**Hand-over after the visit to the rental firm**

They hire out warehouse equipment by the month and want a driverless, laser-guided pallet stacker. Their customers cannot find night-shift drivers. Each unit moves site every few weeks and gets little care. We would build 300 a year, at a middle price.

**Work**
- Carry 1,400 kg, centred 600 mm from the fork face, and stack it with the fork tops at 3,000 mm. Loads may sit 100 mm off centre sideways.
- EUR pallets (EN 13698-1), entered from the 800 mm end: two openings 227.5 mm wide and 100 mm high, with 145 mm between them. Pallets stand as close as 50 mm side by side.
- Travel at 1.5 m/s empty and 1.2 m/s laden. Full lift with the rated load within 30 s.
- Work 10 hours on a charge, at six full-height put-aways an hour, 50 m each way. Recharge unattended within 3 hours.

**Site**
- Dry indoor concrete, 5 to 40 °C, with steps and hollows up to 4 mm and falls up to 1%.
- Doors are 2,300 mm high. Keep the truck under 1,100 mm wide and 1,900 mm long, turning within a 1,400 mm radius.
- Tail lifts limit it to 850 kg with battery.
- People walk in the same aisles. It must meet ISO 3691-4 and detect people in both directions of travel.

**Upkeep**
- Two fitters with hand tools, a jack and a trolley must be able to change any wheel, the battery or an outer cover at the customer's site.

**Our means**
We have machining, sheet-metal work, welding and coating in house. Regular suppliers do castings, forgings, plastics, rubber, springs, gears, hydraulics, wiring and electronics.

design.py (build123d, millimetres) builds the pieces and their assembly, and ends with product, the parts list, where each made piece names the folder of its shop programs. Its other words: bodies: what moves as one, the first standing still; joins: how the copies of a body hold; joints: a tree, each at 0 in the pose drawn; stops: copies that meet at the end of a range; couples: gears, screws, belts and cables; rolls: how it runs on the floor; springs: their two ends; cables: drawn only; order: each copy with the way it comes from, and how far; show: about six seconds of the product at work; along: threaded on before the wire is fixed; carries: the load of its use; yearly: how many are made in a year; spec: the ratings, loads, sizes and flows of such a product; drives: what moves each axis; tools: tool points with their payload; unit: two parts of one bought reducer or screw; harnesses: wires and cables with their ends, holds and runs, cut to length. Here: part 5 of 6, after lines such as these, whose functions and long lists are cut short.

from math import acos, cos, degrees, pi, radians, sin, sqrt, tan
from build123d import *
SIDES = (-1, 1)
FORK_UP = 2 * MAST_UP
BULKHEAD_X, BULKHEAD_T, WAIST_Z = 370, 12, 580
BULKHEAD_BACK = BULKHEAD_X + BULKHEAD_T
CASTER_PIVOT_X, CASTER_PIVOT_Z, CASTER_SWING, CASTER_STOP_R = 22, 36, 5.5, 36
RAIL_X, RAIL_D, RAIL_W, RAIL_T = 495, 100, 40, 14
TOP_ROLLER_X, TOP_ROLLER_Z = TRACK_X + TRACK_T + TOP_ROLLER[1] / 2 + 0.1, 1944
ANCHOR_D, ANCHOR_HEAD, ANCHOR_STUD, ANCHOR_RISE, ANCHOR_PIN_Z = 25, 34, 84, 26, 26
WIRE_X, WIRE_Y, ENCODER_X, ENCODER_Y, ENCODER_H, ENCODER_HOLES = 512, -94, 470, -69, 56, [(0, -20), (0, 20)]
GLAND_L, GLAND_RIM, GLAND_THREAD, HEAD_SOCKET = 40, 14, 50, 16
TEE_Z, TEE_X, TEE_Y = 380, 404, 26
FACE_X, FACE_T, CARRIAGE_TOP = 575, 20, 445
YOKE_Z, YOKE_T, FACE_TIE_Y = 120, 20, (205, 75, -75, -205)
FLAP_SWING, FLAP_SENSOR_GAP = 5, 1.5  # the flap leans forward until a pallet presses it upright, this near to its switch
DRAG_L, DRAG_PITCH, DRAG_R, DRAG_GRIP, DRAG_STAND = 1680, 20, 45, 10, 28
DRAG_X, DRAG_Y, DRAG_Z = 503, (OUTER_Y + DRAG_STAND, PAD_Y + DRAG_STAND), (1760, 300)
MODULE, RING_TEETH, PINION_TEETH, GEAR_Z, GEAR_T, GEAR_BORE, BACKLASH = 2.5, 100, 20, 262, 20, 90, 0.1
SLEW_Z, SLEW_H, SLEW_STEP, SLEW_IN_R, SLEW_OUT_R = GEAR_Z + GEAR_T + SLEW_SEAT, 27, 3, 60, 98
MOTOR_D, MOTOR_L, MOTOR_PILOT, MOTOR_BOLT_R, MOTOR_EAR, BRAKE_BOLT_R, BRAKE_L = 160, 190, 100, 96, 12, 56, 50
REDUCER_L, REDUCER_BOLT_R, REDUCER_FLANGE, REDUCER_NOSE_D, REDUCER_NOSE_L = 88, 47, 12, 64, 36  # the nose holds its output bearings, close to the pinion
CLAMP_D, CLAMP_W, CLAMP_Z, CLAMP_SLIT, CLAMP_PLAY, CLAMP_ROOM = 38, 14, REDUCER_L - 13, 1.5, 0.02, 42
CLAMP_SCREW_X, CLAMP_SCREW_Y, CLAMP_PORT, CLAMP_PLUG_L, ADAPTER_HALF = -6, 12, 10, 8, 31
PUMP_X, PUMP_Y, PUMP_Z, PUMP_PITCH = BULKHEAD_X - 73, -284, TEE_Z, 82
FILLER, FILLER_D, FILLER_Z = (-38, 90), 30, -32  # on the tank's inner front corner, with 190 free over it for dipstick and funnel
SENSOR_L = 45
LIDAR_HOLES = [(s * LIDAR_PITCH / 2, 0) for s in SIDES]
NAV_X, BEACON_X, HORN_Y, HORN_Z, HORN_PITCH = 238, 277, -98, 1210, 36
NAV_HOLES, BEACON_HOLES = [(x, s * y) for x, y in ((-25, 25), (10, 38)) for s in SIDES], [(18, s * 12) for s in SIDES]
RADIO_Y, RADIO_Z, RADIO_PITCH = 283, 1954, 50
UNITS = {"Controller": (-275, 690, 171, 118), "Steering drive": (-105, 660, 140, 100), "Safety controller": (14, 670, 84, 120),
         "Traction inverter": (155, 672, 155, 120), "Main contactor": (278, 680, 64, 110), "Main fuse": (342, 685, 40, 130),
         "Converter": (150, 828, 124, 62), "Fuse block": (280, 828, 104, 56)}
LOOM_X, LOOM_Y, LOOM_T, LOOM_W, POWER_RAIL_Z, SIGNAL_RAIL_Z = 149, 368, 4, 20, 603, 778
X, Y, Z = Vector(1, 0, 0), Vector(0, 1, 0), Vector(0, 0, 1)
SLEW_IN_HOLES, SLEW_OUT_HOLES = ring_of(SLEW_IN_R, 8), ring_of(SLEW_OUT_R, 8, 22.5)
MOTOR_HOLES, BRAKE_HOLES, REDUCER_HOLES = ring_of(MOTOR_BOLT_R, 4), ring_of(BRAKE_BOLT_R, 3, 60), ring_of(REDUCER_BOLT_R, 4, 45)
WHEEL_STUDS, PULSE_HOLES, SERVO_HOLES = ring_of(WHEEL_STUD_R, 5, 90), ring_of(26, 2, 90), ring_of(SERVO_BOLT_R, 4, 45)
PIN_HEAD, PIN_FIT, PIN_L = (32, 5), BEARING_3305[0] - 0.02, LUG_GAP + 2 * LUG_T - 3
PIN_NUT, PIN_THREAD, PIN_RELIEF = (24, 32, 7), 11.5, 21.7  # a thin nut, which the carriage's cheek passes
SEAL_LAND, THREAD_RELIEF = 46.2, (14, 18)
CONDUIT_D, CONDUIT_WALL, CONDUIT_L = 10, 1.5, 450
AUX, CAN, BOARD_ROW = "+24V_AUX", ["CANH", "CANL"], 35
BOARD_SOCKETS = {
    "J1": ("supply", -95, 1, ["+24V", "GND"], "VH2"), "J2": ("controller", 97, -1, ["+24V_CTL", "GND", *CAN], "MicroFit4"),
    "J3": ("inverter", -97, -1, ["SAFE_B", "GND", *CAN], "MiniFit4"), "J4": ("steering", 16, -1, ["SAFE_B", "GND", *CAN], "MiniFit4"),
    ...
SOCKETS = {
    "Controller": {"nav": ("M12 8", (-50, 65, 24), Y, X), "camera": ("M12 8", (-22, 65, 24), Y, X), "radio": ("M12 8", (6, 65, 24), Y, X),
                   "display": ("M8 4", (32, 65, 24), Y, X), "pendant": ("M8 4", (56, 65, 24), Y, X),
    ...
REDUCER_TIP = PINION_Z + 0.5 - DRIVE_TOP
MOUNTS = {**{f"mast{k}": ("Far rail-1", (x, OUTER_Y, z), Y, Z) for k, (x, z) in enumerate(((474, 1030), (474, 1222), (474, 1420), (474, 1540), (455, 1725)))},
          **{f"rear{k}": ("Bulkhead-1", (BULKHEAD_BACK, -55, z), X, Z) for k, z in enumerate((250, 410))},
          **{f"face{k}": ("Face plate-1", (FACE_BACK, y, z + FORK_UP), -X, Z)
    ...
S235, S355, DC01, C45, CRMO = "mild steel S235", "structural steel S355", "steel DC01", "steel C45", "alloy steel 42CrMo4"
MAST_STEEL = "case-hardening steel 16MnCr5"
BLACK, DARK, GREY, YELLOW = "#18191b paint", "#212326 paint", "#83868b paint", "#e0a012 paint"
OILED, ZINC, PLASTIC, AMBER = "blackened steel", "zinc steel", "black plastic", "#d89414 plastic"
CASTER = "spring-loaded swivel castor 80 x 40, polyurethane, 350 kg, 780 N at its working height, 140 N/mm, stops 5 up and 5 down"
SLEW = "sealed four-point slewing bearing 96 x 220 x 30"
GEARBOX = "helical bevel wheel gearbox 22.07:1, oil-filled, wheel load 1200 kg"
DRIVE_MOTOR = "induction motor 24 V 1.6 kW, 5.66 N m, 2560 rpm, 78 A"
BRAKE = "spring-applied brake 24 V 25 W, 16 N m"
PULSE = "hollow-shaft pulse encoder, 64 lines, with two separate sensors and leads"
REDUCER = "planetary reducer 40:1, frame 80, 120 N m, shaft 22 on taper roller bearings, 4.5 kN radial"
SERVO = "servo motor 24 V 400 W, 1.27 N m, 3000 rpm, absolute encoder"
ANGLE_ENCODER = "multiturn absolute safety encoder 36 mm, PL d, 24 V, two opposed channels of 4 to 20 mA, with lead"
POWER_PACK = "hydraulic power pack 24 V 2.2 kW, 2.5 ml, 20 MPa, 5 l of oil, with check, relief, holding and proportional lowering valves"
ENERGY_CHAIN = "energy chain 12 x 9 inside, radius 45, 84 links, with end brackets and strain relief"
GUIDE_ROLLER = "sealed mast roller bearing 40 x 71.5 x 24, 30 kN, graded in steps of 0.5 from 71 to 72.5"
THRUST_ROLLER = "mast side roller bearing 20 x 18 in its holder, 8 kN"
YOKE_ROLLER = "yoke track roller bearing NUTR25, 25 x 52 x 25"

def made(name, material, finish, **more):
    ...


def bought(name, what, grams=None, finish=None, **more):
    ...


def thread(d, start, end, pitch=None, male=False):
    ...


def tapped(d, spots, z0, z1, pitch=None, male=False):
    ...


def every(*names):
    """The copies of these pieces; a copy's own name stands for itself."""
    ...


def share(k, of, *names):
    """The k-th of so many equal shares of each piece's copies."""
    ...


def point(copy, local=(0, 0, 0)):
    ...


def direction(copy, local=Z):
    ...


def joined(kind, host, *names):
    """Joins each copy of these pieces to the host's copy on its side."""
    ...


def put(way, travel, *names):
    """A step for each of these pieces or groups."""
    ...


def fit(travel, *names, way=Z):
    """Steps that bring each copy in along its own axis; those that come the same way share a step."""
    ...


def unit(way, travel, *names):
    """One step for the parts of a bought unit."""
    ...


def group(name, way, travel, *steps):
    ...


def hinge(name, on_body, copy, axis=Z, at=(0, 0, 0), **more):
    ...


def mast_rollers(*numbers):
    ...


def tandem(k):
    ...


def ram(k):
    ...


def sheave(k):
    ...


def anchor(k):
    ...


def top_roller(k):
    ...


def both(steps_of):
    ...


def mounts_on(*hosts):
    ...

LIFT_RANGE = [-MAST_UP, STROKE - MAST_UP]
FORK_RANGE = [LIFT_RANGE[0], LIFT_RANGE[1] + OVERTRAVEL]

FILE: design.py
JOINTS = [
    hinge("steering", "chassis", "Slew inner-1", range=[-110, 110]),
    hinge("drive", "steering", "Wheel rim-1"),
    hinge("layshaft", "steering", "Gearbox layshaft-1"),
    hinge("drive rotor", "steering", "Gearbox input-1"),
    hinge("pinion", "chassis", "Reducer output-1"),
    hinge("servo rotor", "chassis", "Servo rotor-1"),
    hinge("encoder pinion", "chassis", "Steering encoder shaft-1"),
    {"name": "lift", "type": "slide", "on": "chassis", "moves": "mast", "at": [RAIL_X, 0, TOP_ROLLER_Z], "axis": Z, "range": LIFT_RANGE},
    {"name": "forks", "type": "slide", "on": "mast", "moves": "carriage", "at": [RAIL_X, 0, CARRIAGE_TOP], "axis": Z, "range": FORK_RANGE},
    hinge("flap", "carriage", "Pallet flap-1", Y, range=[0, FLAP_SWING]),
    *[hinge(f"sheave {k}", "mast", f"Sheave-{k}") for k in (1, 2)],
    *[hinge(f"mast roller {k}", "mast" if k < 3 else "carriage", f"Mast roller-{k}") for k in range(1, 7)],
    *[hinge(f"side roller {k}", "mast" if k < 3 else "carriage", f"Side roller-{k}") for k in range(1, 7)],
    *[hinge(f"top roller {k}", "chassis", f"Top roller-{k}") for k in (1, 2)],
    *[hinge(f"rocker {k}", "chassis", f"Rocker pivot-{k}", range=[-3, 3]) for k in (1, 2)],
    *[hinge(f"load roller {k}", f"rocker {(k + 1) // 2}", f"Roller hub-{k}") for k in range(1, 5)],
    *[hinge(f"caster {k}", "chassis", f"Caster fork-{k}") for k in (1, 2)],
    *[hinge(f"caster arm {k}", f"caster {k}", f"Caster arm-{k}", Y, (CASTER_PIVOT_X, 0, CASTER_PIVOT_Z), range=[-CASTER_SWING, CASTER_SWING]) for k in (1, 2)],
    *[hinge(f"caster wheel {k}", f"caster arm {k}", f"Caster wheel-{k}") for k in (1, 2)],
    *[hinge(f"support roller {k}", "chassis", f"Support roller-{k}") for k in (1, 2)],
]

# Welds are MAG fillets. Screws and nuts in metal go in with medium threadlocker, except bleeders and chain anchors.
JOINS = [
    *joined("weld", "Base plate", "Bulkhead", "Bay wall", "Skirt", "Side plate", "Leg"),
    *joined("weld", "Bulkhead", "Bay wall", "Side plate", "Back wall", "Mast gusset", "Deck"),
    *joined("weld", "Deck", "Skirt", "Bay wall", "Side plate", "Scanner roof"),
    *joined("weld", "Bay wall", "Drive ledge"), *joined("weld", "Back wall", "Side plate", "Hood ledge"),
    *joined("weld", "Leg", "Leg diaphragm", "Leg cap", "Cross plate", "Mast gusset"), *joined("weld", "Leg cheek", "Leg cap", "Leg nose"),
    *joined("weld", "Near rail", "Leg-1", "Mast gusset-1", "Middle brace", "Top brace"),
    *joined("weld", "Far rail", "Leg-2", "Mast gusset-2", "Middle brace", "Top brace", "Radio plate"),
    *joined("weld", "Middle brace-2", "Anchor plate", "Grab block-3"), *joined("weld", "Middle brace-1", "Grab block-2", "Brace peg"),
    *joined("weld", "Anchor rib", "Anchor plate", "Middle brace-1", "Middle brace-2"),
    *joined("weld", "Mast gusset-1", "Grab block-1"), *joined("weld", "Grab rail", "Grab block"),
    *joined("weld", "Ram barrel", "Ram foot", "Ram head", "Ram lug"),
    *joined("weld", "Inner rail", "Track bar", "Foot tie", "Head beam", "Crosshead"), *joined("weld", "Crosshead", "Head beam", "Sheave lug"),
    *joined("weld", "Head beam", "Sheave lug", "Beam pad", "Keeper lug"),
    *joined("weld", "Inner rail-1", "Roller stub-1"), *joined("weld", "Inner rail-2", "Roller stub-2"),
    *joined("weld", "Carriage cheek-1", "Roller stub-3", "Roller stub-4"), *joined("weld", "Carriage cheek-2", "Roller stub-5", "Roller stub-6"),
    *joined("weld", "Face plate", "Fork", "Fork heel", "Carriage cheek", "Chain yoke", "Flap lug"), *joined("weld", "Chain yoke", "Carriage cheek"),
    *joined("weld", "Fork", "Fork conduit", "Fork heel", "Carriage cheek", "Tip plate", "Tip strap"), *joined("weld", "Tip plate", "Tip strap"),
    *joined("weld", "Fork heel-2", "Heel pad"),
    *joined("weld", "Bracket plate", "Sensor shelf", "Camera tab"),
    *joined("press", "Roller hub", "Roller bearing"), *joined("press", "Sheave", "Sheave bearing"),
    *joined("press", "Roller block", "Block pin"), *joined("press", "Flap lug", "Flap pin"), *joined("press", "Support bracket", "Support pin"), *joined("snap", "Hood", "Hood plug"),
    *joined("press", "Drive rotor", "Encoder disc"),
    # The hub's screw, class 12.9, is tightened to 9 N m once the servo's flange is screwed down
    *joined("clamp", "Servo rotor", "Reducer input"),
    *joined("overmould", "Roller hub", "Roller tyre"), *joined("overmould", "Wheel rim", "Wheel tyre"), *joined("glue", "Base plate", "Bumper"),
    *joined("glue", "Nose cover", "Louvre panel"), *joined("glue", "Louvre panel", "Blue lens"), *joined("glue", "Hood", "Console", "Near lens", "Far lens"),
    *joined("glue", "Console", "Display"), *joined("glue", "Switch panel", "Speaker"),
    *[[copy, mount[0], "glue"] for copy, mount in zip(every("Tie mount"), MOUNTS.values())],
    *joined("rests", "Ram piston", "Stop tube"), *joined("rests", "Fork", "Pallet"), *joined("rests", "Pallet", "Cage"),
]

LOW_MOUNTS = mounts_on("Bulkhead-1", "Bay wall-1", "Bay wall-2", "Deck-1")  # the scanners' leads are tied to these before mast and battery hide them
ORDER = [
    # The welded frame
    *put(Z, 60, "Base plate", "Bulkhead", "Bay wall", "Skirt"), *put(Z, 500, "Deck"), *put(Z, 60, "Drive ledge", "Scanner roof"),
    *put(-Y, 40, "Side plate-1"), *put(Y, 40, "Side plate-2"), *put(X, 200, "Back wall"), *put(-X, 40, "Hood ledge"),
    *both(lambda k: group(f"leg {k}", X, 80, put(-X, 180, f"Leg-{k}", f"Leg diaphragm-{k}"))),
    *put(X, 80, "Leg cap", "Leg cheek", "Leg nose"), *put(Z, 60, "Cross plate", "Near rail", "Far rail"),
    *put(-Y, 40, "Mast gusset-1"), *put(Y, 40, "Mast gusset-2", "Radio plate"), *put(-X, 120, "Middle brace", "Top brace"), *put(X, 200, "Anchor plate", "Anchor rib"),
    *put(-Y, 40, "Grab block"), *put(Z, 820, "Grab rail"), *put(-Z, 20, "Brace peg"),
    # Load rollers
    *both(tandem), *fit(20, "Pivot set screw"),
    # What the bulkhead carries
    *fit(40, "Tee", "Tee nut", "Height encoder", "Height encoder screw", "Bulkhead grommet", "Wall grommet-1", "Wall grommet-2", "Deck grommet"),
    *put(-X, 80, "Lidar-1", "Lidar-2"), *fit(20, "Lidar stand", "Lidar-3"), *fit(45, "Corner lidar screw", "Rear lidar screw"), *fit(10, *LOW_MOUNTS),
    *group("drive unit", (Z, -X), (200, 400),
           put(Z, 20, "Drive plate"), unit(Z, 70, "Reducer", "Reducer output", "Reducer input"), fit(30, "Reducer screw"),
           fit(10, "Pinion key", way=X), put(-Z, 50, "Pinion"), fit(25, "Pinion washer", "Pinion screw"),
           group("drive head", -Z, 60, unit(Z, 20, "Gearbox", "Gearbox output", "Gearbox layshaft", "Gearbox input"), put(Z, 50, "Ring gear"),
                 unit(Z, 40, "Slew inner", "Slew outer"), fit(60, "Slew inner screw", "Zero cam"),
                 group("drive wheel", -Y, 120, put(Y, 90, "Wheel rim", "Wheel tyre")), fit(20, "Wheel nut")),
           fit(40, "Slew outer screw", "Proximity switch-1", "Switch nut-1"),
           unit(Z, 70, "Steering encoder", "Steering encoder shaft"), fit(50, "Steering encoder screw"), put(-Z, 40, "Encoder pinion"), fit(15, "Encoder set screw"),
           group("motor", Z, 60, unit(Z, 60, "Drive motor", "Drive rotor"), put(X, 10, "Motor key", "Brake key")), fit(200, "Motor screw"),
           unit(Z, 80, "Brake", "Brake disc"), fit(70, "Brake screw"), unit(Z, 30, "Motor encoder", "Encoder disc"), fit(30, "Encoder screw"),
           unit(Z, 40, "Steering servo", "Servo rotor"), fit(130, "Servo screw"), fit(45, "Reducer clamp screw", "Reducer plug")),
    *[step for k, side in enumerate(SIDES) for name in ("Drive plate washer", "Drive plate screw") for step in unit((Z, Y * side, -X), (35, 40, 330), *share(k, 2, name))],
    *put((-X, -Y, -X), (15, 250, 300), "Elbow"),
    # Lift
    *fit(10, "Ram shim"), *both(ram), *fit(30, "Ram foot screw", "Ram lug screw", "Burst valve"), *both(anchor),
    *group("lift", Z, 2100,
           put(Z, 20, "Head beam"), put(X, 40, "Inner rail"), put(-X, 40, "Foot tie"), put(Z, 40, "Crosshead"), put(X, 90, *every("Sheave lug")),
           put(-X, 30, "Beam pad", "Keeper lug"), put(-Y, 40, "Track bar-1"), put(Y, 40, "Track bar-2"), fit(30, "Roller stub-1", "Roller stub-2"),
           mast_rollers(1, 2), both(sheave), fit(50, "Keeper nut", "Keeper screw"),
           group("carriage", -Z, 700,
                 put(Z, 20, "Face plate"), put(-X, 480, "Carriage cheek"), fit(30, *every("Roller stub")[2:]), put(-X, 100, "Chain yoke", "Fork heel"), fit(30, "Heel pad"),
                 put(X, 30, "Flap lug"), put(X, 520, "Fork"), put(-Z, 80, "Fork conduit", "Tip plate", "Tip strap"), mast_rollers(3, 4, 5, 6), fit(20, "Wire clip"),
                 anchor(3), anchor(4), fit(30, "Tip sensor", "Proximity switch-3"), fit(50, "Tip sensor nut", "Switch nut-3"),
                 put(X, 40, "Flap spring", "Pallet flap"), fit(75, "Flap pin"), fit(60, "Sensor hub", "Hub screw", *share(1, 2, "Chain bracket", "Chain bracket screw")),
                 fit(10, *mounts_on("Face plate-1")))),
    *fit(55, "Rod screw"), *both(top_roller), *fit(35, "Block screw"),
    *unit((-X, Z, -X), (100, 50, 300), "Valve block", "Oil tank", "Gear pump", "Pump motor"), *fit(30, "Pump screw"),
    # Sensors
    *group("sensor bracket", -X, 40, put(-X, 30, "Bracket plate", "Sensor shelf", "Camera tab"),
           fit(20, "Wall grommet-3", "Wall grommet-4", "Beacon", "Beacon screw", "Horn", "Horn screw", "Camera", "Camera screw")),
    *fit(30, "Bracket screw", "Radio", "Radio screw", "Proximity switch-2", *share(0, 2, "Chain bracket", "Chain bracket screw")), *fit(40, "Switch nut-2"),
    # Electrics
    *fit(20, "Battery runner", "Runner screw"), *put(-X, 400, "Battery"), *put((X, Y), (90, 220), "Battery screw"), *put(-X, 70, "Kick strip", "Kick strip screw"),
    *put(-X, 220, "Fan bracket"), *fit(20, "Fan bracket screw"), *fit(40, "Fan", "Fan guard", "Fan screw"),
    *put(-X, 300, "Electrical plate", "Plate screw"), *fit(70, *UNITS, "Unit screw", "Board spacer", "Interface board", "Board screw", "Loom rail", "Loom rail screw"),
    *fit(10, *mounts_on("Far rail-1", "Middle brace-1", "Back wall-1")),
    # Side panels
    *group("switch panel", -Y, 50, fit(40, "Switch panel", "Power button", "Ring nut-5", "Push button-3", "Small ring nut-3", "Panel socket-2", "Small ring nut-5", "Speaker")),
    *group("charge panel", Y, 50, fit(40, "Charge panel", "Charge contacts", "Contact screw", "Contact nut")), *fit(40, "Panel screw"),
    # Once the looms are laid; the energy chain's links snap shut round their cable
    *put((Y, -X, Y), (12, 24, 110), "Energy chain"), *fit(20, "Navigation lidar", "Navigation screw"), *put(-Z, 90, *every("Caster shim")),
    *both(lambda k: unit(-Z, 90, f"Caster plate-{k}", f"Caster fork-{k}", f"Caster arm-{k}", f"Caster spring-{k}", f"Caster wheel-{k}")),
    *fit(90, "Caster screw"), *put(-Z, 60, *every("Support shim")),
    *both(lambda k: group(f"support {k}", -Z, 60, put(-Z, 20, f"Support bracket-{k}"), put(-Z, 60, f"Support roller-{k}"), fit(55, f"Support pin-{k}"))),
    *fit(60, "Support screw"), *put(-X, 450, "Bumper"), *fit(110, "Filler cap"),
    *group("hood", Z, 150, put(Z, 20, "Hood"), put((Z - X).normalized(), 80, "Console", "Near lens", "Far lens"),
           fit(10, *share(1, 2, "Lamp board"), way=-Z), fit(15, *share(1, 2, "Lamp screw")),
           *[unit(direction(f"Stop button-{k}"), 50, f"Stop button-{k}", f"Stop knob-{k}") for k in (1, 2, 3)],
           fit(40, "Hood plug", "Display", "Key switch", "Push button-1", "Push button-2", "Panel socket-1", *every("Ring nut")[:4],
               "Small ring nut-1", "Small ring nut-2", "Small ring nut-4", *mounts_on("Hood-1", "Console-1"))),
    *fit(20, "Hood side screw", "Hood screw"),
    *group("nose cover", -X, 200, put(-X, 20, "Nose cover"), fit(20, "Louvre panel", way=-Z), fit(25, "Blue lens"),
           fit(15, *share(0, 2, "Lamp board"), way=-Z), fit(15, *share(0, 2, "Lamp screw"))),
    *fit(20, "Cover screw"),
    *put(Z, 120, "Pallet", "Cage"),
]

# ---------------------------------------------------------------- Wiring
# B+, 25.6 V from the battery, 160 A fuse and main contactor: traction inverter (78 A, 180 A peak) or, in turn, its pump chopper (130 A for 15% of
#   the time), and through a 30 A fuse the steering drive (20 A, 40 A peak). All of B+ is 25 mm2, up to that fuse's stud.
#   The charging contacts are dead until the battery's management closes its path.
# AUX+, 25.6 V from the battery's 10 A outlet, through a 10 A fuse: converter (6 A)
# +24V, 8 A from the converter, fused on the interface board into
#   +24V_CTL 3 A: controller, and from it the four lidars, camera, radio, display and speaker
#   +24V_AUX 2 A: height encoder, proximity and tip sensors, buttons, lamps, horn, beacon and fan
#   +24V_REL 3 A: safety controller and its outputs
# Drive motor and its encoder: traction inverter (Motor leads, Brake loom). Brake: the inverter's output, through the safety controller (Brake loom).
# Steering servo and its encoder: steering drive (Servo cables).
# Lifting speed: the inverter's chopper (Pump leads). Lowering speed: proportional valve, on the board's current-controlled output (Near loom).
# Fan: board (Near loom). Steering zero: board (Far loom). Fork height: CAN (Rear loom). Top limit, flap, fork tips: board (Mast loom).
# The safety controller reads the three stop buttons on two channels (Hood loom), bumper and reset (Near loom), both outputs of each floor scanner
#   (Near, Far and Rear loom), the controller's heartbeat on CAN, and on two channels each the drive's speed (Speed cable), the steering angle (Far loom)
#   and the fork height (Rear loom). By these three it picks the scanners' fields: creep, straight, left or right.
# It stops the truck if the wheel runs faster than 0.3 m/s with the forks over 400, with the wheel turned past 45 degrees, or forks first while
#   carriage or load hide the rear scanner's field; or faster than 0.7 m/s past 15 degrees. A broken draw wire reads under the lowest height, and stops it too.
# It stops on two pulse-tested channels, either of which is enough: each takes the torque away and opens one lead of the brake, which closes by its springs.
#   SAFE_A: main contactor, whose mirror contact it reads back (Bus loom), holding valve (Near loom), and the contact from RELEASE+ to BRAKE+
#   SAFE_B: safe torque off of inverter and steering drive, lowering valve (Enable cable, board), and the contact from RELEASE- to BRAKE-
# Scanners, bumper and stop buttons give a stop of category 1 (IEC 60204-1): the brake's contacts open at once, and a quick stop on CAN ends all lifting and has
#   the drive motor brake as well, up to 2.1 m/s2 in all. SAFE_A and SAFE_B fall at standstill, when the speed leaves that ramp, or after 0.8 s; on any other trip, at once.

KEYED = {"Safety controller": "coding pins", "Controller": "numbered sleeves; like ports have the same pins", "Sensor hub": "numbered sleeves"}


def socket(copy, name=None, **more):
    piece = copy.rpartition("-")[0]
    kind, at, out, row = SOCKETS[piece][name] if name else next(iter(SOCKETS[piece].values()))
    keyed = {"keyed": KEYED[piece]} if piece in KEYED else {}
    return {"on": copy, "by": kind, "at": point(copy, at), "out": direction(copy, out), "row": direction(copy, row), **keyed, **more}


def safety(name):
    return socket("Safety controller-1", name)


def on_board(*refs):
    return {ref: {"board": "Interface board-1", "ref": ref} for ref in refs}


def lamp(k):
    return {"board": f"Lamp board-{k}", "ref": "J1"}


def mounted(d, *names, **more):
    """Ties round a bundle of this diameter on tie mounts."""
    return {name: {"tie": f"Tie mount-{list(MOUNTS).index(name) + 1}", "at": Vector(MOUNTS[name][1]) + MOUNTS[name][2] * (4.2 + d / 2), "along": MOUNTS[name][3],
                   **more} for name in names}


def on_rail(k, y, side, d, along=Y):
    """A tie round a bundle on one side of the lower (1) or upper (2) loom rail."""
    middle = Vector(LOOM_X + LOOM_T / 2, y, (POWER_RAIL_Z, SIGNAL_RAIL_Z)[k - 1])
    return {"tie": f"Loom rail-{k}", "at": middle + side * (((LOOM_W if side.Z else LOOM_T) + d) / 2 + 0.2), "along": along}


def breakout(x, y, z, along):
    return {"at": [x, y, z], "along": along}


def into_fork(k, end, *start):
    """A run down the face plate, round the fork's end and through its conduits."""
    tubes = share(k - 1, 2, "Fork conduit")
    conduit = [point(tube, (0, 0, CONDUIT_L * n / 10)) for tube in tubes for n in range(11)]
    _, y, z = conduit[0]
    return {"via": [*start, [546, y, z + 60], [542, y, z + 18], [548, y, z + 5], [561, y, z], *conduit, end], "dressed": True, "in": tubes[0]}


def fitting(copy, at, out, **more):
    return {"on": copy, "by": "fitting", "at": point(copy, at), "out": direction(copy, out), **more}


def cable(kind, start, end, nets, amps=0.05, first=1):
    """A cable whose cores run from pin first onward to pin 1 onward."""
    colours = ("brown", "blue", "white", "black", "grey")
    return {"kind": f"{len(nets)}x{kind}", "from": start, "to": end, "cores": [[net, str(first + k), str(k + 1), colours[k], amps] for k, net in enumerate(nets)]}


def board_cable(ref, end, kind="0.25 cable", amps=0.05, first=1, count=None):
    return cable(kind, ref, end, BOARD_SOCKETS[ref][3][first - 1:][:count], amps, first)


def board_pair(ref, first, end, amps=0.05, size="AWG22"):
    nets = BOARD_SOCKETS[ref][3]
    return [[nets[first - 1 + k], f"{ref}.{first + k}", f"{end}.{k + 1}", f"{size} {colour}", amps] for k, colour in enumerate(("red", "grey"))]


def lamp_pair(ref, first, end):
    return [[f"{net}>{pole}", *rest] for (net, *rest), pole in zip(board_pair(ref, first, end, size="AWG24"), ("+24V", "GND"))]


def ethernet(start, end, amps):
    return {"kind": "8x0.14 screened twisted-pair cable", "d": 5.4, "from": start, "to": end, "amps": amps}


def scanner_cable():
    return cable("0.25 cable", "fields", "scanner", ["OSSD_1", "OSSD_2", "FIELD_A", "FIELD_B"])


def two_channels(start, end, signal):
    return cable("0.14 screened cable", start, end, ["+24V_REL", "GND", f"{signal}_A", f"{signal}_B"])


def harness(name, ends, runs, holds=None, after="Panel screw-12", **conductors):
    return {"name": name, "after": after, "ends": ends, "holds": holds or {}, "runs": runs, **conductors}


def jumper(name, a, b, *via, **conductors):
    return harness(name, {"a": a, "b": b}, [["a", *via, "b"]], **conductors)


def heavy(net, start, end, colour, amps):
    return [net, start, end, f"25 mm2 silicone {colour}", amps]


BUS, HOSE = "0.25 screened twisted-pair cable", [{"kind": "black steel-braided hydraulic hose 12x6, SAE 100R17", "d": 12, "from": "a", "to": "b"}]  # 21 MPa, bends on 50
HARNESSES = [
    # Power
    harness("Battery leads", {"battery": socket("Battery-1", "main", keyed="red housing"), "fuse": socket("Main fuse-1", "in"), "minus": socket("Traction inverter-1", "minus")},
            [["battery", 240, [121, 297, 555], [160, 328, 578], [215, 342, 584], "fuse"], ["battery", 230, [121, 265, 555], [160, 224, 577], [205, 188, 580], "minus"]],
            wires=[heavy("B+", "battery.2", "fuse.1", "red", 98), heavy("B-", "battery.1", "minus.1", "black", 98)]),
    jumper("Fuse link", socket("Main fuse-1", "out"), socket("Main contactor-1", "in"), 118, [232, 310, 760], wires=[heavy("B+", "a.1", "b.1", "red", 98)]),
    jumper("Inverter link", socket("Main contactor-1", "out"), socket("Traction inverter-1", "plus"), 46, wires=[heavy("B+", "a.1", "b.1", "red", 98)]),
    *[jumper(f"Motor lead {phase.upper()}", socket("Traction inverter-1", phase), socket("Drive motor-1", phase), 165,
             wires=[heavy(phase.upper(), "a.1", "b.1", "orange", 78)]) for phase in "uvw"],
    harness("Pump leads", {"contactor": socket("Main contactor-1", "pump"), "chopper": socket("Traction inverter-1", "pump"),
                           "plus": socket("Pump motor-1", "plus"), "minus": socket("Pump motor-1", "minus")},
            [["contactor", 180, [205, 245, 616], [168, 185, 604], "p0", 104, "p1"], ["chopper", 155, [200, 110, 655], [168, 80, 618], "p1"], ["p1", 165, "p2"],
             ["p2", 220, [195, -230, 598], "plus"], ["p2", 185, [215, -200, 596], "minus"]],
            {"p0": on_rail(1, 140, X, 9), "p1": on_rail(1, 40, X, 16), "p2": on_rail(1, -120, X, 16)},
            wires=[heavy("B+", "contactor.1", "plus.1", "red", 50), heavy("P-", "chopper.1", "minus.1", "black", 50)]),
    harness("Charge leads", {"battery": socket("Battery-1", "charge", keyed="grey housing"), "plus": socket("Charge contacts-1", "plus"), "minus": socket("Charge contacts-1", "minus")},
            [["battery", 107, "p"], ["p", 190, [165, 385, 700], "plus"], ["p", 155, [175, 388, 668], "minus"]], {"p": on_rail(1, 336, -X, 16, Z)},
            wires=[heavy("CHARGE+", "battery.2", "plus.1", "red", 74), heavy("B-", "battery.1", "minus.1", "black", 74)]),
    harness("Auxiliary feed", {"a": socket("Battery-1", "aux"), "b": socket("Fuse block-1", "aux")},
            [["a", 120, [105, 250, 615], "p", 195, [150, 315, 680], "s", 115, [180, 314, 824], "b"]], {"p": on_rail(1, 288, -X, 5), "s": on_rail(2, 304, X, 5, Z)},
            wires=[["AUX+", "a.1", "b.1", "AWG16 red", 6], ["B-", "a.2", "b.2", "AWG16 black", 6]]),
    jumper("Steering link", socket("Traction inverter-1", "steering plus"), socket("Fuse block-1", "main"), 165, wires=[heavy("B+", "a.1", "b.1", "red", 20)]),
    harness("Steering feed", {"a": socket("Fuse block-1", "steering"), "minus": socket("Traction inverter-1", "steering minus"), "b": socket("Steering drive-1", "supply")},
            [["a", 180, [215, 288, 780], [160, 250, 763], "s1", 145, "s2", 250, [150, -20, 740], [160, -58, 660], "b"], ["minus", 180, [200, 200, 710], [165, 232, 748], "s1"]],
            {"s1": on_rail(2, 200, -Z, 10), "s2": on_rail(2, 60, -Z, 10)},
            wires=[["STEER+", "a.1", "b.1", "6 mm2 silicone red", 20], ["B-", "minus.1", "b.2", "6 mm2 silicone black", 20]]),
    jumper("Converter feed", socket("Fuse block-1", "converter"), socket("Converter-1", "in"), 95, [200, 215, 828],
           wires=[["AUX+", "a.1", "b.1", "AWG16 red", 6], ["B-", "a.2", "b.2", "AWG16 black", 6]]),
    jumper("Board feed", socket("Converter-1", "out"), on_board("J1")["J1"], 140, [205, 70, 829],
           wires=[["+24V", "a.1", "b.1", "AWG16 red", 5.5], ["GND", "a.2", "b.2", "AWG16 black", 5.5]]),
    # Drives
    harness("Brake loom", {"inverter": socket("Traction inverter-1", "motor"), "contacts": safety("brake"), "brake": socket("Brake-1"), "encoder": socket("Motor encoder-1")},
            [["inverter", 125, [172, 75, 678], "contacts"], ["contacts", 135, [177, 42, 625], "brake"], ["inverter", 195, [172, 88, 680], [188, 58, 640], [192, 18, 622], "encoder"]],
            cables=[cable("0.5 cable", "inverter", "contacts", ["RELEASE+", "RELEASE-"], 1, 5), cable("0.5 cable", "contacts", "brake", ["BRAKE+", "BRAKE-"], 1, 3),
                    cable("0.14 screened cable", "inverter", "encoder", ["+5V", "GND", "A", "B"])]),
    jumper("Speed cable", safety("speed"), socket("Motor encoder-1", "speed"), 145, [175, 25, 668], [175, -5, 640],
           cables=[two_channels("a", "b", "SPEED")]),
    jumper("Servo power cable", socket("Steering drive-1", "motor"), socket("Steering servo-1", "motor"), 220, [130, -125, 634],
           cables=[cable("2.5 silicone cable", "a", "b", ["SU", "SV", "SW"], 15)]),
    jumper("Servo encoder cable", socket("Steering drive-1", "encoder"), socket("Steering servo-1", "encoder"), 225, [130, -90, 634],
           cables=[cable(BUS, "a", "b", ["+5V", "GND", "DATA+", "DATA-"])]),
    # Control
    harness("Controller cable", {**on_board("J2"), "b": socket("Controller-1", "bus")}, [["J2", 140, [195, -195, 742], "b"]], cables=[board_cable("J2", "b", BUS, 2.1)]),
    harness("Steering bus", {**on_board("J4"), "b": socket("Steering drive-1", "bus")}, [["J4", 140, [195, -105, 722], "b"]], cables=[board_cable("J4", "b", BUS)]),
    harness("Safety supply", {**on_board("J7"), "b": safety("supply")}, [["J7", 140, [178, -20, 732], "b"]], cables=[board_cable("J7", "b", "0.34 twisted-pair cable", 2.4)]),
    harness("Enable cable", {**on_board("J9"), "b": safety("enable")}, [["J9", 130, [182, 12, 732], "b"]], cables=[board_cable("J9", "b", "0.34 cable", 1)]),
    harness("Bus loom", {**on_board("J3", "J5"), "inverter": socket("Traction inverter-1", "bus"), "battery": socket("Battery-1", "bus"),
                         "safety": safety("contactor"), "coil": socket("Main contactor-1", "coil")},
            [["J3", 200, [205, 45, 755], [172, 110, 715], "inverter"], ["J5", 170, [185, 15, 772], "s1"], ["safety", 150, [170, 46, 715], [165, 52, 765], "s1"],
             {"via": ["s1", 98, "s2"], "cover": "spiral"}, ["s2", 155, [170, 245, 720], "coil"], ["s2", 300, [150, 235, 740], [95, 205, 640], "battery"]],
            {"s1": on_rail(2, 85, X, 10), "s2": on_rail(2, 180, X, 10)},
            cables=[board_cable("J3", "inverter", BUS), board_cable("J5", "battery", BUS),
                    cable("0.34 cable", "safety", "coil", ["SAFE_A", "GND", "MIRROR", "MIRROR_BACK"], 0.5)]),

    harness("Near loom", {**on_board("J8", "J10", "J17"), "edge": safety("edge"), "fields": safety("near"), "safety": safety("hold"), "port": socket("Controller-1", "near"),
                          "lidar": socket("Lidar-1"), "scanner": socket("Lidar-1", "safety"), "bumper": socket("Bumper-1"), "hold": socket("Valve block-1", "hold"),
                          "valve": socket("Valve block-1"), "fan": socket("Fan-1"), "lamp": lamp(1), "power": socket("Power button-1"), "reset": socket("Push button-3")},
            [["edge", 165, [172, -35, 695], [160, -55, 760], "s1", 140, "s2"], ["fields", 185, [168, -38, 680], [160, -55, 760], "s1"],
             ["safety", 170, [168, -5, 695], [160, -50, 760], "s1"], ["J8", 140, [190, -165, 772], "s2"], ["J10", 175, [185, -150, 772], "s2"],
             ["J17", 150, [190, -180, 810], "s2"], ["s2", 66, "s3"], ["s3", 160, [215, -345, 822], "power"], ["s3", 150, [215, -340, 796], "reset"],
             {"via": ["s2", 235, [152, -300, 730], [140, -320, 660], "p"], "cover": "spiral"}, ["port", 100, [155, -305, 648], "p"], {"via": ["p", 115, "y"], "cover": "spiral"},
             ["y", 185, [175, -345, 460], [235, -372, 450], "hold"], ["y", 110, [170, -310, 444], "valve"], ["y", 85, "fan"], ["y", 315, [135, -275, 350], [140, -290, 270], "lamp"],
             {"via": ["y", 320, [100, -200, 350], "bay0"], "cover": "spiral"}, ["bay0", 215, [88, -174, 140], [70, -186, 90], "bumper"],
             ["bay0", 225, [88, -180, 140], [70, -215, 108], "deck0", 165, [66, -345, 90], [78, -385, 87], "lidar"],
             ["deck0", 155, [60, -341, 90], [71, -381, 87], "scanner"]],
            {"s1": on_rail(2, -90, X, 9), "s2": on_rail(2, -225, X, 11), "s3": on_rail(2, -290, X, 4), "p": on_rail(1, -320, -X, 12, Z), "y": breakout(135, -310, 495, Z),
             **mounted(10, "bay0"), **mounted(9, "deck0")},
            wires=[*board_pair("J8", 1, "valve", 0.8), ["SAFE_A", "safety.1", "hold.1", "AWG22 orange", 0.7], ["GND", "safety.2", "hold.2", "AWG22 black", 0.7],
                   *lamp_pair("J10", 1, "lamp"), *board_pair("J10", 3, "fan", 0.1, "AWG24"), *board_pair("J17", 1, "power"),
                   ["RESET", "edge.4", "reset.1", "AWG22 blue"], ["RESET_BACK", "edge.5", "reset.2", "AWG22 blue"]],
            cables=[ethernet("port", "lidar", 0.15), scanner_cable(), cable("0.25 cable", "edge", "bumper", ["EDGE", "EDGE_BACK"])]),
    jumper("Speaker lead", socket("Controller-1", "audio"), socket("Speaker-1"), 165, [200, -290, 700], [215, -360, 695],
           wires=[["SOUND+", "a.1", "b.1", "AWG22 white", 0.8], ["SOUND-", "a.2", "b.2", "AWG22 black", 0.8]]),
    harness("Service lead", {"a": socket("Controller-1", "service"), "b": socket("Panel socket-2")}, [{"via": ["a", 135, [205, -320, 740], "b"], "cover": "twisted"}],
            wires=[[net, f"a.{k}", f"b.{k}", f"AWG24 {colour}", 0.02] for k, (net, colour) in enumerate(zip(("TX+", "RX+", "TX-", "RX-"), ("yellow", "white", "orange", "blue")), 1)]),
    # It keeps to the bay wall, out of the battery's way
    harness("Far loom", {**on_board("J11", "J14"), "port": socket("Controller-1", "far"), "fields": safety("far"), "lidar": socket("Lidar-2"),
                         "scanner": socket("Lidar-2", "safety"), "lamp": lamp(2), "zero": socket("Proximity switch-1"),
                         "angle": safety("angle"), "encoder": socket("Steering encoder-1")},
            [["port", 180, [150, -200, 650], [140, -165, 612], "p1", 170, "p2"], ["J11", 325, [170, -55, 745], [135, -25, 650], "p2"], ["J14", 310, [170, -42, 745], [135, -15, 650], "p2"],
             ["fields", 115, [160, 18, 632], [143, 38, 612], "p2"], ["angle", 135, [160, 14, 648], [140, 34, 614], "p2"],
             {"via": ["p2", 50, "p3"], "cover": "spiral"}, {"via": ["p3", 145, [118, 155, 580], "y"], "cover": "spiral"},
             ["y", 200, [118, 100, 420], "zero"], ["y", 155, "encoder"], ["y", 370, [62, 166, 440], [59, 215, 380], [60, 280, 310], [108, 315, 265], "lamp"],
             ["y", 265, "bay1", 230, [88, 171, 140], [70, 215, 108], "deck1", 155, [60, 341, 90], [71, 381, 87], "lidar"], ["deck1", 155, [66, 345, 90], [78, 385, 87], "scanner"]],
            {"p1": on_rail(1, -100, -X, 5.4), "p2": on_rail(1, 65, -X, 12), "p3": on_rail(1, 115, -X, 12), "y": breakout(100, 160, 500, Z), **mounted(9, "bay1", "deck1", after=LOW_MOUNTS[-1])},
            wires=lamp_pair("J11", 1, "lamp"),
            cables=[ethernet("port", "lidar", 0.15), scanner_cable(), board_cable("J14", "zero"), two_channels("angle", "encoder", "ANGLE")]),
    harness("Rear loom", {**on_board("J6"), "port": socket("Controller-1", "rear"), "fields": safety("rear"), "lidar": socket("Lidar-3"),
                          "scanner": socket("Lidar-3", "safety"), "height": socket("Height encoder-1"),
                          "safety": safety("height"), "channels": socket("Height encoder-1", "safety")},
            [["J6", 160, [185, -118, 758], "s", 215, [140, -245, 720], "p"], ["fields", 225, [160, -30, 650], [142, -70, 745], "s0", 67, "s"],
             ["safety", 205, [162, -30, 668], [142, -70, 745], "s0"], ["port", 95, [155, -255, 648], "p"],
             {"via": ["p", 540, [170, -228, 552], [240, -150, 545], [295, -85, 542], [345, -36, 545], [376, -30, 545], [415, -42, 510], [400, -52, 455], "rear1", 165, "rear0"],
              "cover": "spiral"}, ["rear0", 225, [400, -56, 90], "height"], ["rear0", 225, [400, -66, 90], "channels"],
             ["rear0", 235, [396, -24, 105], "lidar"], ["rear0", 235, [396, -14, 105], "scanner"]],
            {"s0": on_rail(2, -115, -Z, 8), "s": on_rail(2, -180, -Z, 10), "p": on_rail(1, -256, -X, 12, Z), **mounted(12, "rear0", "rear1", after=LOW_MOUNTS[-1])},
            cables=[ethernet("port", "lidar", 0.15), scanner_cable(), board_cable("J6", "height", BUS), two_channels("safety", "channels", "HEIGHT")]),
    # Mast and carriage
    harness("Bracket loom", {"J15": {**on_board("J15")["J15"], "fitted_in_place": True}, "nav port": socket("Controller-1", "nav"), "camera port": socket("Controller-1", "camera"),
                             "nav": socket("Navigation lidar-1"), "camera": socket("Camera-1"), "horn": socket("Horn-1"), "beacon": socket("Beacon-1")},
            [["J15", 120, [228, -110, 862], "y1"], ["nav port", 210, [240, -195, 860], [228, -140, 892], "y1"], ["camera port", 235, [240, -215, 865], [225, -145, 895], "y1"],
             {"via": ["y1", 190, [300, -110, 897], [345, -90, 940], "y2"], "cover": "braid"}, ["y2", 170, "horn"], ["y2", 130, "camera"], ["y2", 150, "brace"],
             ["brace", 145, [398, -3, 1200], [363, -2, 1234], "nav"], ["brace", 190, [394, -11, 1200], [363, -11, 1227], [333, -15, 1262], "beacon"]],
            {"y1": breakout(272, -110, 897, X), "y2": breakout(355, -70, 1020, Z), **mounted(9, "brace")},
            cables=[ethernet("nav port", "nav", 0.35), ethernet("camera port", "camera", 0.2), board_cable("J15", "horn", amps=0.2, count=2),
                    board_cable("J15", "beacon", amps=0.15, first=3)]),
    harness("Mast loom", {**on_board("J12", "J13"), "port": socket("Controller-1", "radio"), "radio": socket("Radio-1"), "limit": socket("Proximity switch-2"),
                          "hub": socket("Sensor hub-1", "trunk", fitted_in_place=True)},
            [["port", 180, [266, -272, 880], "wall0", 184, "wall1", 160, "wall2"], ["J12", 180, [238, 15, 850], [265, 75, 892], "wall2"], ["J13", 205, [236, -5, 855], [265, 70, 895], "wall2"],
             {"via": ["wall2", 440, [252, 195, 897], [262, 240, 897], [292, 250, 897], [420, 240, 915], "mast0", 200, [474, 238, 1145], "mast1",
                      205, [474, 238, 1298], "mast2", 125, "mast3"], "cover": "braid"},
             ["mast3", 115, [475, 262, 1595], "limit"], ["mast3", 205, [487, 223, 1630], "mast4", 155, "radio"], ["mast4", 195, [478, 234, 1825], "fixed"],
             {"via": ["fixed", DRAG_L, "moving"], "chain": True}, ["moving", 39, "hub"]],
            {**mounted(5.4, "wall0", "wall1"), **mounted(11, "wall2", "mast0", "mast1", "mast2", "mast3", "mast4"),
             "fixed": {"by": "Chain bracket-1", "at": [DRAG_X, DRAG_Y[0], DRAG_Z[0]], "along": -Z},
             "moving": {"by": "Chain bracket-2", "at": [DRAG_X, DRAG_Y[1], DRAG_Z[1] + FORK_UP], "along": -Z}},
            cables=[ethernet("port", "radio", 0.2), board_cable("J13", "limit"), board_cable("J12", "hub", "0.25 robot cable")]),
    # It crosses on the face plate's top edge, out of the gap between carriage and mast
    harness("Carriage loom", {**{name: socket("Sensor hub-1", name, fitted_in_place=True) for name in ("near", "far", "flap")},
                              "near tip": socket("Tip sensor-1", fitted_in_place=True), "far tip": socket("Tip sensor-2", fitted_in_place=True),
                              "switch": socket("Proximity switch-3")},
            [*[[name, long, [556, 280, 745], "top0"] for name, long in (("near", 165), ("flap", 150))], ["top0", 132, "top1", 152, "top2", 132, "top3"],
             ["top1", 90, [551, 32, 690], "face4", 167, "face5", 115, [520, 12, 440], "switch"],
             ["top3", 115, [551, -248, 690], "face0", 182, "face1"], ["far", 190, [540, 285, 752], "face2", 182, "face3"],
             into_fork(1, "near tip", "face1", 1241), into_fork(2, "far tip", "face3", 1241)],
            {**{f"top{k}": {"tie": "Face plate-1", "at": [FACE_X - FACE_T / 2, y, CARRIAGE_TOP + FORK_UP + 4], "along": Y} for k, y in enumerate(FACE_TIE_Y)},
             **mounted(4.3, *[f"face{k}" for k in range(6)])}, after=mounts_on("Face plate-1")[-1],
            cables=[cable("0.25 cable", start, end, [AUX, "GND", net]) for start, end, net in (("near", "near tip", "TIP_NEAR"), ("far", "far tip", "TIP_FAR"), ("flap", "switch", "FLAP"))]),
    # Hood
    harness("Hood loom", {**on_board("J16"), "safety": safety("stops"), **{f"stop{k}": socket(f"Stop button-{k}") for k in (1, 2, 3)},
                          "key": socket("Key switch-1"), "start": socket("Push button-1"), "pause": socket("Push button-2"), "near": lamp(3), "far": lamp(4)},
            [["J16", 175, [215, -40, 850], [212, -35, 910], "console0"], {"via": ["safety", 290, [180, 35, 735], [195, 40, 850], [215, 40, 920], "console1"], "cover": "ties"},
             ["console0", 170, [244, 0, 925], "console1"], ["console0", 140, "hood0"], ["console1", 140, "hood1"], ["console0", 90, [212, -105, 905], "key"],
             ["console0", 215, [180, -55, 850], [135, -62, 822], "start"], ["console1", 215, [180, 55, 850], [135, 62, 822], "pause"],
             {"via": ["console1", 235, [185, 25, 850], [140, 5, 808], "stop2"], "cover": "ties"},
             ["hood0", 195, [245, -310, 880], [258, -335, 862], "stop1"], ["hood1", 195, [235, 310, 885], [256, 335, 864], "stop3"],
             ["hood0", 245, [175, -340, 850], "near"], ["hood1", 240, [175, 340, 850], "far"]],
            {**mounted(7, "console0", "console1"), **mounted(5, "hood0", "hood1")}, after="Hood screw-1",
            wires=[*board_pair("J16", 1, "key"), *board_pair("J16", 3, "start"), *board_pair("J16", 5, "pause"), *lamp_pair("J16", 7, "near"), *lamp_pair("J16", 9, "far"),
                   *[[f"STOP_{channel}{k}", f"{start}.{pin + (k > 0)}", f"{end}.{pin + (k == 3)}", f"AWG22 {colour}", 0.05]
                     for channel, pin, colour in (("A", 1, "yellow"), ("B", 3, "orange"))
                     for k, (start, end) in enumerate((("safety", "stop1"), ("stop1", "stop2"), ("stop2", "stop3"), ("stop3", "safety")))]]),
    harness("Console cables", {"display port": socket("Controller-1", "display"), "pendant port": socket("Controller-1", "pendant"),
                               "display": socket("Display-1"), "pendant": socket("Panel socket-1")},
            [["display", 205, [205, -30, 865], [170, -70, 805], "s1"], ["pendant", 230, [195, -10, 840], [160, -65, 795], "s1"], ["s1", 75, "s2"],
             ["s2", 215, [190, -270, 830], [240, -300, 835], "display port"], ["s2", 240, [185, -285, 835], [240, -325, 835], "pendant port"]],
            {"s1": on_rail(2, -130, Z, 9), "s2": on_rail(2, -205, Z, 9)}, after="Hood screw-1",
            cables=[cable(BUS, f"{name} port", name, ["+24V_CTL", "GND", "DATA+", "DATA-"], 0.15) for name in ("display", "pendant")]),
    # Hydraulics; a ram's hose ends on the burst valve in the barrel's welded foot
    jumper("Pressure hose", fitting("Valve block-1", (38, 88, 0), Y), fitting("Elbow-1", (30, 0, 24), X), 171, cables=HOSE),
    *[jumper(f"Ram hose {k}", fitting("Tee-1", (side * TEE_Y, -36, TEE_X - BULKHEAD_BACK), -Y),
             fitting(f"Burst valve-{k}", (0, 0, 26), Z, on=f"Ram barrel-{k}", drawn=f"Burst valve-{k}"), 250, [408, side * 42, 205], cables=HOSE) for k, side in enumerate(SIDES, 1)],
]

RAM_BAR, GEAR_LOSS = 170, 0.92
product = {
    "name": "Laser-guided pallet stacker, 1,400 kg",
    "yearly": 300,
    "pieces": {
        # Chassis
        **made("Base plate", S235, BLACK),
        **made("Skirt", S355, BLACK),
        **made("Deck", S355, BLACK),
        **made("Scanner roof", S235, BLACK),
        **made("Kick strip", S235, BLACK),
        **bought("Kick strip screw", "ISO7380 M5x12", finish=OILED),
        **made("Bulkhead", S355, BLACK),
        **made("Side plate", S235, BLACK),
        **made("Bay wall", S235, BLACK),
        **made("Drive ledge", S355, BLACK),
        **made("Back wall", S235, BLACK),
        **made("Hood ledge", S235, BLACK),
        **made("Mast gusset", S355, BLACK),
        **made("Leg", S355, BLACK),
        **made("Leg diaphragm", S355, "steel"),
        **made("Leg cap", S355, BLACK),
        **made("Leg cheek", S355, BLACK),
        **made("Leg nose", S235, BLACK),
        **made("Cross plate", S235, BLACK),
        # Outer mast
        **made("Near rail", MAST_STEEL, BLACK),
        **made("Far rail", MAST_STEEL, BLACK),
        **made("Middle brace", S355, BLACK),
        **made("Brace peg", S235, BLACK),
        **made("Top brace", S355, BLACK),
        **made("Anchor plate", S355, BLACK),
        **made("Anchor rib", S355, BLACK),
        **made("Grab block", S235, BLACK),
        **made("Grab rail", S235, BLACK),
        **made("Radio plate", S235, BLACK),
        **made("Roller block", S355, BLACK),
        **made("Block pin", CRMO, OILED),
        **bought("Block screw", "ISO4762 M8x25", finish=OILED),
        **made("Top cap", "phosphor bronze", "bronze"),
        **bought("Top cap screw", "ISO4762 M6x55", finish=OILED),
        **bought("Top roller shim", "shim washer DIN 988, 25 x 35 x 0.5", 2, "steel"),
        **bought("Top roller race", YOKE_ROLLER, 100, "steel"),
        **bought("Top roller", YOKE_ROLLER, 180, "steel"),
        # Load rollers and casters
        **made("Rocker", S355, YELLOW),
        **made("Rocker pivot", CRMO, OILED),
        **bought("Pivot set screw", "ISO4026 M6x10"),
        **made("Roller axle", CRMO, OILED),
        **bought("Axle set screw", "ISO4026 M5x10"),
        **made("Roller spacer", C45, OILED),
        **made("Roller hub", C45, OILED),
        **made("Roller tyre", "rubber", AMBER),
        **bought("Roller bearing race", "BEARING 6204"),
        **bought("Roller bearing", "BEARING 6204"),
        **bought("Caster plate", CASTER, 600, ZINC),
        **bought("Caster fork", CASTER, 1000, ZINC),
        **bought("Caster arm", CASTER, 450, ZINC),
        **bought("Caster spring", CASTER, 105, OILED, material="spring steel"),
        **bought("Caster wheel", CASTER, 600, "black rubber"),
        **made("Caster shim", DC01, ZINC),
        **bought("Caster screw", "ISO4762 M8x18", finish=OILED),
        **made("Support bracket", S355, BLACK),
        **made("Support roller", C45, OILED),
        **bought("Support pin", "slotted spring pin ISO 8752, 12 x 50", 28, OILED),
        **made("Support shim", DC01, ZINC),
        **bought("Support screw", "ISO4762 M8x35", finish=OILED),
        # Drive and steering
        **made("Drive plate", S355, ZINC),
        **bought("Drive plate washer", "ISO7089 M10"),
        **bought("Drive plate screw", "ISO4762 M10x25", finish=OILED),
        **bought("Slew outer", SLEW, 3700, "steel", threads=tapped(8, SLEW_OUT_HOLES, SLEW_H + SLEW_STEP, SLEW_STEP)),
        **bought("Slew inner", SLEW, 2400, "steel"),
        **bought("Slew outer screw", "ISO4762 M8x30", finish=OILED),
        **bought("Slew inner screw", "ISO4762 M8x55", finish=OILED),
        **made("Ring gear", CRMO, OILED),
        **bought("Zero cam", "ISO4762 M4x12", finish=OILED),
        **bought("Gearbox", GEARBOX, 17000, "#4a4f55 paint", threads=tapped(8, SLEW_IN_HOLES, GEAR_Z, GEAR_Z - 16)),
        **bought("Gearbox output", GEARBOX, 3700, "steel", threads=tapped(12, WHEEL_STUDS, 0, 30, male=True)),
        **bought("Gearbox layshaft", GEARBOX, 1050, "steel"),
        **bought("Gearbox input", GEARBOX, 350, "steel"),
        **made("Wheel rim", "ductile iron", OILED),
        **made("Wheel tyre", "rubber", "#2a2a2c plastic"),
        **bought("Wheel nut", "ISO4032 M12"),
        **bought("Drive motor", DRIVE_MOTOR, 13500, "#b4b7ba paint", threads=tapped(6, BRAKE_HOLES, MOTOR_L, MOTOR_L - 14)),
        **bought("Drive rotor", DRIVE_MOTOR, 5500, "steel"),
        **bought("Motor key", "parallel key DIN 6885 B 6 x 6 x 25", 7, "steel"),
        **bought("Brake key", "parallel key DIN 6885 B 6 x 6 x 10", 3, "steel"),
        **bought("Motor screw", "ISO4762 M8x20", finish=OILED),
        **bought("Brake", BRAKE, 3100, OILED, threads=tapped(4, PULSE_HOLES, BRAKE_L, BRAKE_L - 8)),
        **bought("Brake disc", BRAKE, 250, "steel"),
        **bought("Brake screw", "ISO4762 M6x60", finish=OILED),
        **bought("Motor encoder", PULSE, 80, PLASTIC),
        **bought("Encoder disc", PULSE, 15, "steel"),
        **bought("Encoder screw", "ISO4762 M4x12", finish=OILED),
        **bought("Reducer", REDUCER, 1900, "aluminium",
                 threads=[*tapped(5, SERVO_HOLES, REDUCER_L, REDUCER_L - 12),
                          thread(CLAMP_PORT, (-ADAPTER_HALF, CLAMP_SCREW_Y, CLAMP_Z), (-CLAMP_D / 2, CLAMP_SCREW_Y, CLAMP_Z), 1)]),
        **bought("Reducer output", REDUCER, 900, "steel", threads=tapped(8, [(0, 0)], REDUCER_TIP, REDUCER_TIP + 19)),
        **bought("Reducer input", REDUCER, 120, "steel",
                 threads=[thread(5, (CLAMP_SLIT / 2, CLAMP_SCREW_Y, CLAMP_Z), (sqrt(CLAMP_D ** 2 / 4 - CLAMP_SCREW_Y ** 2), CLAMP_SCREW_Y, CLAMP_Z))]),
        **bought("Reducer screw", "ISO4762 M6x20", finish=OILED),
        **made("Pinion", CRMO, OILED),
        **bought("Pinion key", "parallel key DIN 6885 B 6 x 6 x 22", 6, "steel"),
        **bought("Pinion washer", "shaft end washer 8.4 x 30 x 4", 20, OILED),
        **bought("Pinion screw", "ISO4762 M8x20", finish=OILED),
        **bought("Steering servo", SERVO, 950, PLASTIC),
        **bought("Servo rotor", SERVO, 450, "steel"),
        **bought("Servo screw", "ISO4762 M5x16", finish=OILED),
        **bought("Reducer clamp screw", "ISO4762 M5x16", finish=OILED),
        **bought("Reducer plug", "screw plug DIN 908 M10 x 1", 7, ZINC, threads=tapped(CLAMP_PORT, [(0, 0)], 0, -CLAMP_PLUG_L, 1, True)),
        **bought("Steering encoder", ANGLE_ENCODER, 160, "aluminium"),
        **bought("Steering encoder shaft", ANGLE_ENCODER, 55, "steel"),
        **bought("Steering encoder screw", "ISO4762 M4x12", finish=OILED),
        **made("Encoder pinion", C45, OILED),
        **bought("Encoder set screw", "ISO4026 M4x6"),
        # Rams
        **made("Ram foot", S355, BLACK),
        **made("Ram barrel", S355, BLACK),
        **made("Ram lug", S235, BLACK),
        **made("Ram head", S355, BLACK, threads=tapped(GLAND_THREAD, [(0, 0)], GLAND_L, THREAD_RELIEF[1], 1.5)),
        **made("Ram gland", "ductile iron", OILED, threads=tapped(GLAND_THREAD, [(0, 0)], THREAD_RELIEF[1] + 1, GLAND_L - 3, 1.5, True)),
        **bought("Gland O-ring", "ORING 43x2"),
        **bought("Gland back-up ring", "scarf-cut back-up ring PTFE 43 x 46.2 x 1.4", 0.7, "white plastic", material="PTFE", flexible=True),
        **bought("Rod seal", "U-cup rod seal PU 35 x 42 x 5, 93 Shore A, 30 MPa", 3, "black rubber", material="rubber PU"),
        **bought("Rod wiper", "lipped rod wiper NBR 35 x 43 x 5/9, for a housing of ISO 6195 A", 2, "black rubber", material="rubber NBR"),
        **bought("Bleed washer", "copper sealing washer DIN 7603, 5 x 9 x 1", 0.4, "copper"),
        **bought("Bleed screw", "ISO4762 M5x6", finish=OILED),
        **made("Ram rod", "hardened shaft steel", "chrome"),
        **made("Ram piston", "ductile iron", "steel"),
        **made("Stop tube", S355, "steel"),
        **bought("Piston screw", "ISO4762 M12x35", finish=OILED),
        **bought("Rod screw", "ISO4762 M12x45", finish=OILED),
        **bought("Ram foot screw", "ISO7380 M8x25"),
        **bought("Ram shim", "ISO7089 M8"),
        **bought("Ram lug screw", "ISO4762 M8x20", finish=OILED),
        **bought("Burst valve", "hose-burst valve M16 x 1.5, 25 MPa", 70, ZINC, threads=tapped(16, [(0, 0)], 0, -12, 1.5, True)),
        **bought("Tee", "hydraulic bulkhead tee M16 x 1.5, 25 MPa", 300, ZINC, threads=tapped(16, [(0, 0)], -2, -36, 1.5, True)),
        **bought("Tee nut", "ISO4035 M16x1.5"),
        **bought("Elbow", "hydraulic swivel elbow M16 x 1.5, 25 MPa", 90, ZINC, threads=tapped(16, [(0, 0)], 0, 12, 1.5)),
        **bought("Valve block", POWER_PACK, 2600, "aluminium", threads=[thread(10, (BULKHEAD_X - PUMP_X, s * PUMP_PITCH / 2, 0), (BULKHEAD_X - PUMP_X - 18, s * PUMP_PITCH / 2, 0)) for s in SIDES]),
        **bought("Oil tank", POWER_PACK, 5200, "#ececE4 plastic", threads=tapped(FILLER_D, [FILLER], FILLER_Z, FILLER_Z - 15, 2, True)),
        **bought("Filler cap", "breather filler cap M30 x 2 with dipstick", 20, "#d8281e plastic", material="PA6", threads=tapped(FILLER_D, [(0, 0)], -12, 0, 2)),
        **bought("Gear pump", POWER_PACK, 1300, "aluminium"),
        **bought("Pump motor", POWER_PACK, 8400, BLACK),
        **bought("Pump screw", "ISO4762 M10x25", finish=OILED),
        # Inner mast
        **made("Inner rail", MAST_STEEL, BLACK),
        **made("Track bar", "wear steel 450 HB", BLACK),
        **made("Foot tie", S355, BLACK),
        **made("Head beam", S355, BLACK),
        **made("Beam pad", S355, BLACK),
        **made("Keeper lug", S355, BLACK),
        **bought("Keeper nut", "ISO4032 M8"),
        **bought("Keeper screw", "ISO4017 M8x45", finish=OILED),
        **made("Crosshead", S355, BLACK),
        **made("Sheave lug", S355, BLACK),
        **made("Roller stub", S355, BLACK),
        **bought("Mast roller race", GUIDE_ROLLER, 110, "steel"),
        **bought("Mast roller", GUIDE_ROLLER, 360, "steel"),
        **bought("Roller circlip", "circlip DIN 471, 40 x 1.75", 6, OILED, material="spring steel", flexible=True),
        **bought("Side roller holder", THRUST_ROLLER, 50, "steel"),
        **bought("Side roller", THRUST_ROLLER, 35, "steel"),
        **bought("Side roller screw", "ISO4026 M10x16"),
        **made("Sheave", C45, OILED),
        **bought("Sheave bearing race", "double-row ball bearing 3305-2RS, 25 x 62 x 25.4", 110, "steel"),
        **bought("Sheave bearing", "double-row ball bearing 3305-2RS, 25 x 62 x 25.4", 240, "steel"),
        **made("Sheave spacer", C45, OILED),
        **made("Sheave pin", CRMO, OILED, threads=tapped(PIN_NUT[0], [(0, 0)], PIN_L + PIN_THREAD, PIN_L + 3, 1.5, True)),
        **bought("Sheave nut", "thin nut DIN 80705, M24 x 1.5", 24, ZINC, threads=tapped(PIN_NUT[0], [(0, 0)], 0, PIN_NUT[2], 1.5)),
        **made("Chain anchor", CRMO, OILED, threads=tapped(16, [(0, 0)], -ANCHOR_STUD, -5, male=True)),
        **bought("Anchor pin", "connecting pin for leaf chain BL534, 5.94 x 28", 7, "steel"),
        **bought("Anchor clip", "DIN6799 5"),
        **bought("Anchor lock nut", "ISO4035 M16"),
        **bought("Anchor nut", "ISO4032 M16"),
        **bought("Anchor jam nut", "ISO4035 M16"),
        **bought("Anchor split pin", "split pin ISO 1234, 3.2 x 25, of soft steel wire", 1, ZINC),
        **bought("Lift chain end", "end of a leaf chain BL534, ISO 4347, 129 pitches long, with inner links at both ends", 42, OILED),
        **bought("Wire clip", "draw-wire end clip M6", 10, ZINC, threads=tapped(6, [(0, 0)], 0, -10, male=True)),
        # Carriage
        **made("Face plate", S355, BLACK),
        **made("Fork", S355, BLACK),
        **made("Fork conduit", S235, BLACK),
        **made("Tip plate", S355, BLACK),
        **made("Tip strap", S355, BLACK),
        **made("Fork heel", S355, BLACK),
        **made("Heel pad", S235, BLACK),
        **made("Carriage cheek", S355, BLACK),
        **made("Chain yoke", S355, BLACK),
        **made("Flap lug", S235, BLACK),
        **made("Pallet flap", DC01, YELLOW),
        **bought("Flap pin", "slotted spring pin ISO 8752, 6 x 70", 10, OILED),
        **made("Flap spring", "stainless steel 304", "steel"),
        **bought("Tip sensor", "diffuse photoelectric sensor M18, 24 V PNP, 1 m", 45, PLASTIC, threads=tapped(18, [(0, 0)], 0, SENSOR_L, 1, True)),
        **bought("Tip sensor nut", "sensor lock nut M18 x 1", 8, ZINC, threads=tapped(18, [(0, 0)], 0, 4, 1)),
        **bought("Sensor hub", "passive sensor hub, 3 x M8 to M12, 24 V", 140, PLASTIC),
        **bought("Hub screw", "ISO4762 M5x20", finish=OILED),
        **bought("Chain bracket", ENERGY_CHAIN, 15, PLASTIC, material="PA6"),
        **bought("Energy chain", ENERGY_CHAIN, 200, PLASTIC, material="PA6"),
        **bought("Chain bracket screw", "ISO4762 M5x12", finish=OILED),
        # Sensors
        **bought("Proximity switch", "inductive proximity switch M12, flush, range 4 mm, hysteresis under 10%, 24 V PNP, with lead", 25, ZINC,
                 threads=tapped(12, [(0, 0)], 0, SENSOR_L, 1, True)),
        **bought("Switch nut", "ISO4035 M12x1"),
        **bought("Lidar", "safety lidar, 270 degrees, protective field 4 m, two OSSD outputs, 24 V 3 W, Ethernet, with two leads", 250, PLASTIC, threads=tapped(4, LIDAR_HOLES, 0, 10)),
        **bought("Corner lidar screw", "ISO4762 M4x25", finish=OILED),
        **made("Lidar stand", S235, ZINC),
        **bought("Rear lidar screw", "ISO4762 M4x40", finish=OILED),
        **made("Bracket plate", S235, BLACK),
        **made("Sensor shelf", S235, BLACK),
        **made("Camera tab", S235, BLACK),
        **bought("Bracket screw", "ISO4762 M8x16", finish=OILED),
        **bought("Navigation lidar", "navigation lidar, 40 m, 24 V 8 W, Ethernet", 800, PLASTIC, threads=tapped(5, NAV_HOLES, 0, 10)),
        **bought("Navigation screw", "ISO4762 M5x12", finish=OILED),
        **bought("Beacon", "LED warning beacon 24 V 3 W", 160, "#2c2e33 plastic", threads=tapped(4, BEACON_HOLES, 0, 10)),
        **bought("Beacon screw", "ISO4762 M4x12", finish=OILED),
        **bought("Horn", "warning horn 24 V 5 W, with lead", 120, PLASTIC, threads=tapped(4, [(0, s * HORN_PITCH / 2) for s in SIDES], 0, 10)),
        **bought("Horn screw", "ISO4762 M4x12", finish=OILED),
        **bought("Camera", "3D obstacle camera, 0.2 to 5 m, 24 V 5 W, Ethernet, with lead", 130, PLASTIC),
        **bought("Camera screw", "ISO4762 M4x10", finish=OILED),
        **bought("Radio", "Wi-Fi client with antennas, 24 V 5 W", 300, PLASTIC, threads=tapped(6, [(-10, s * RADIO_PITCH / 2) for s in SIDES], 0, 12)),
        **bought("Radio screw", "ISO4762 M6x16", finish=OILED),
        **bought("Height encoder", "safety draw-wire encoder, 3.5 m, PL d, 24 V, CAN and two opposed channels of 4 to 20 mA, with two leads", 400, "aluminium",
                 threads=tapped(5, ENCODER_HOLES, 0, 10)),
        **bought("Height encoder screw", "ISO4762 M5x16", finish=OILED),
        **bought("Bumper", "contact safety edge 20 x 12, 8k2", 480, "black rubber", material="rubber EPDM"),
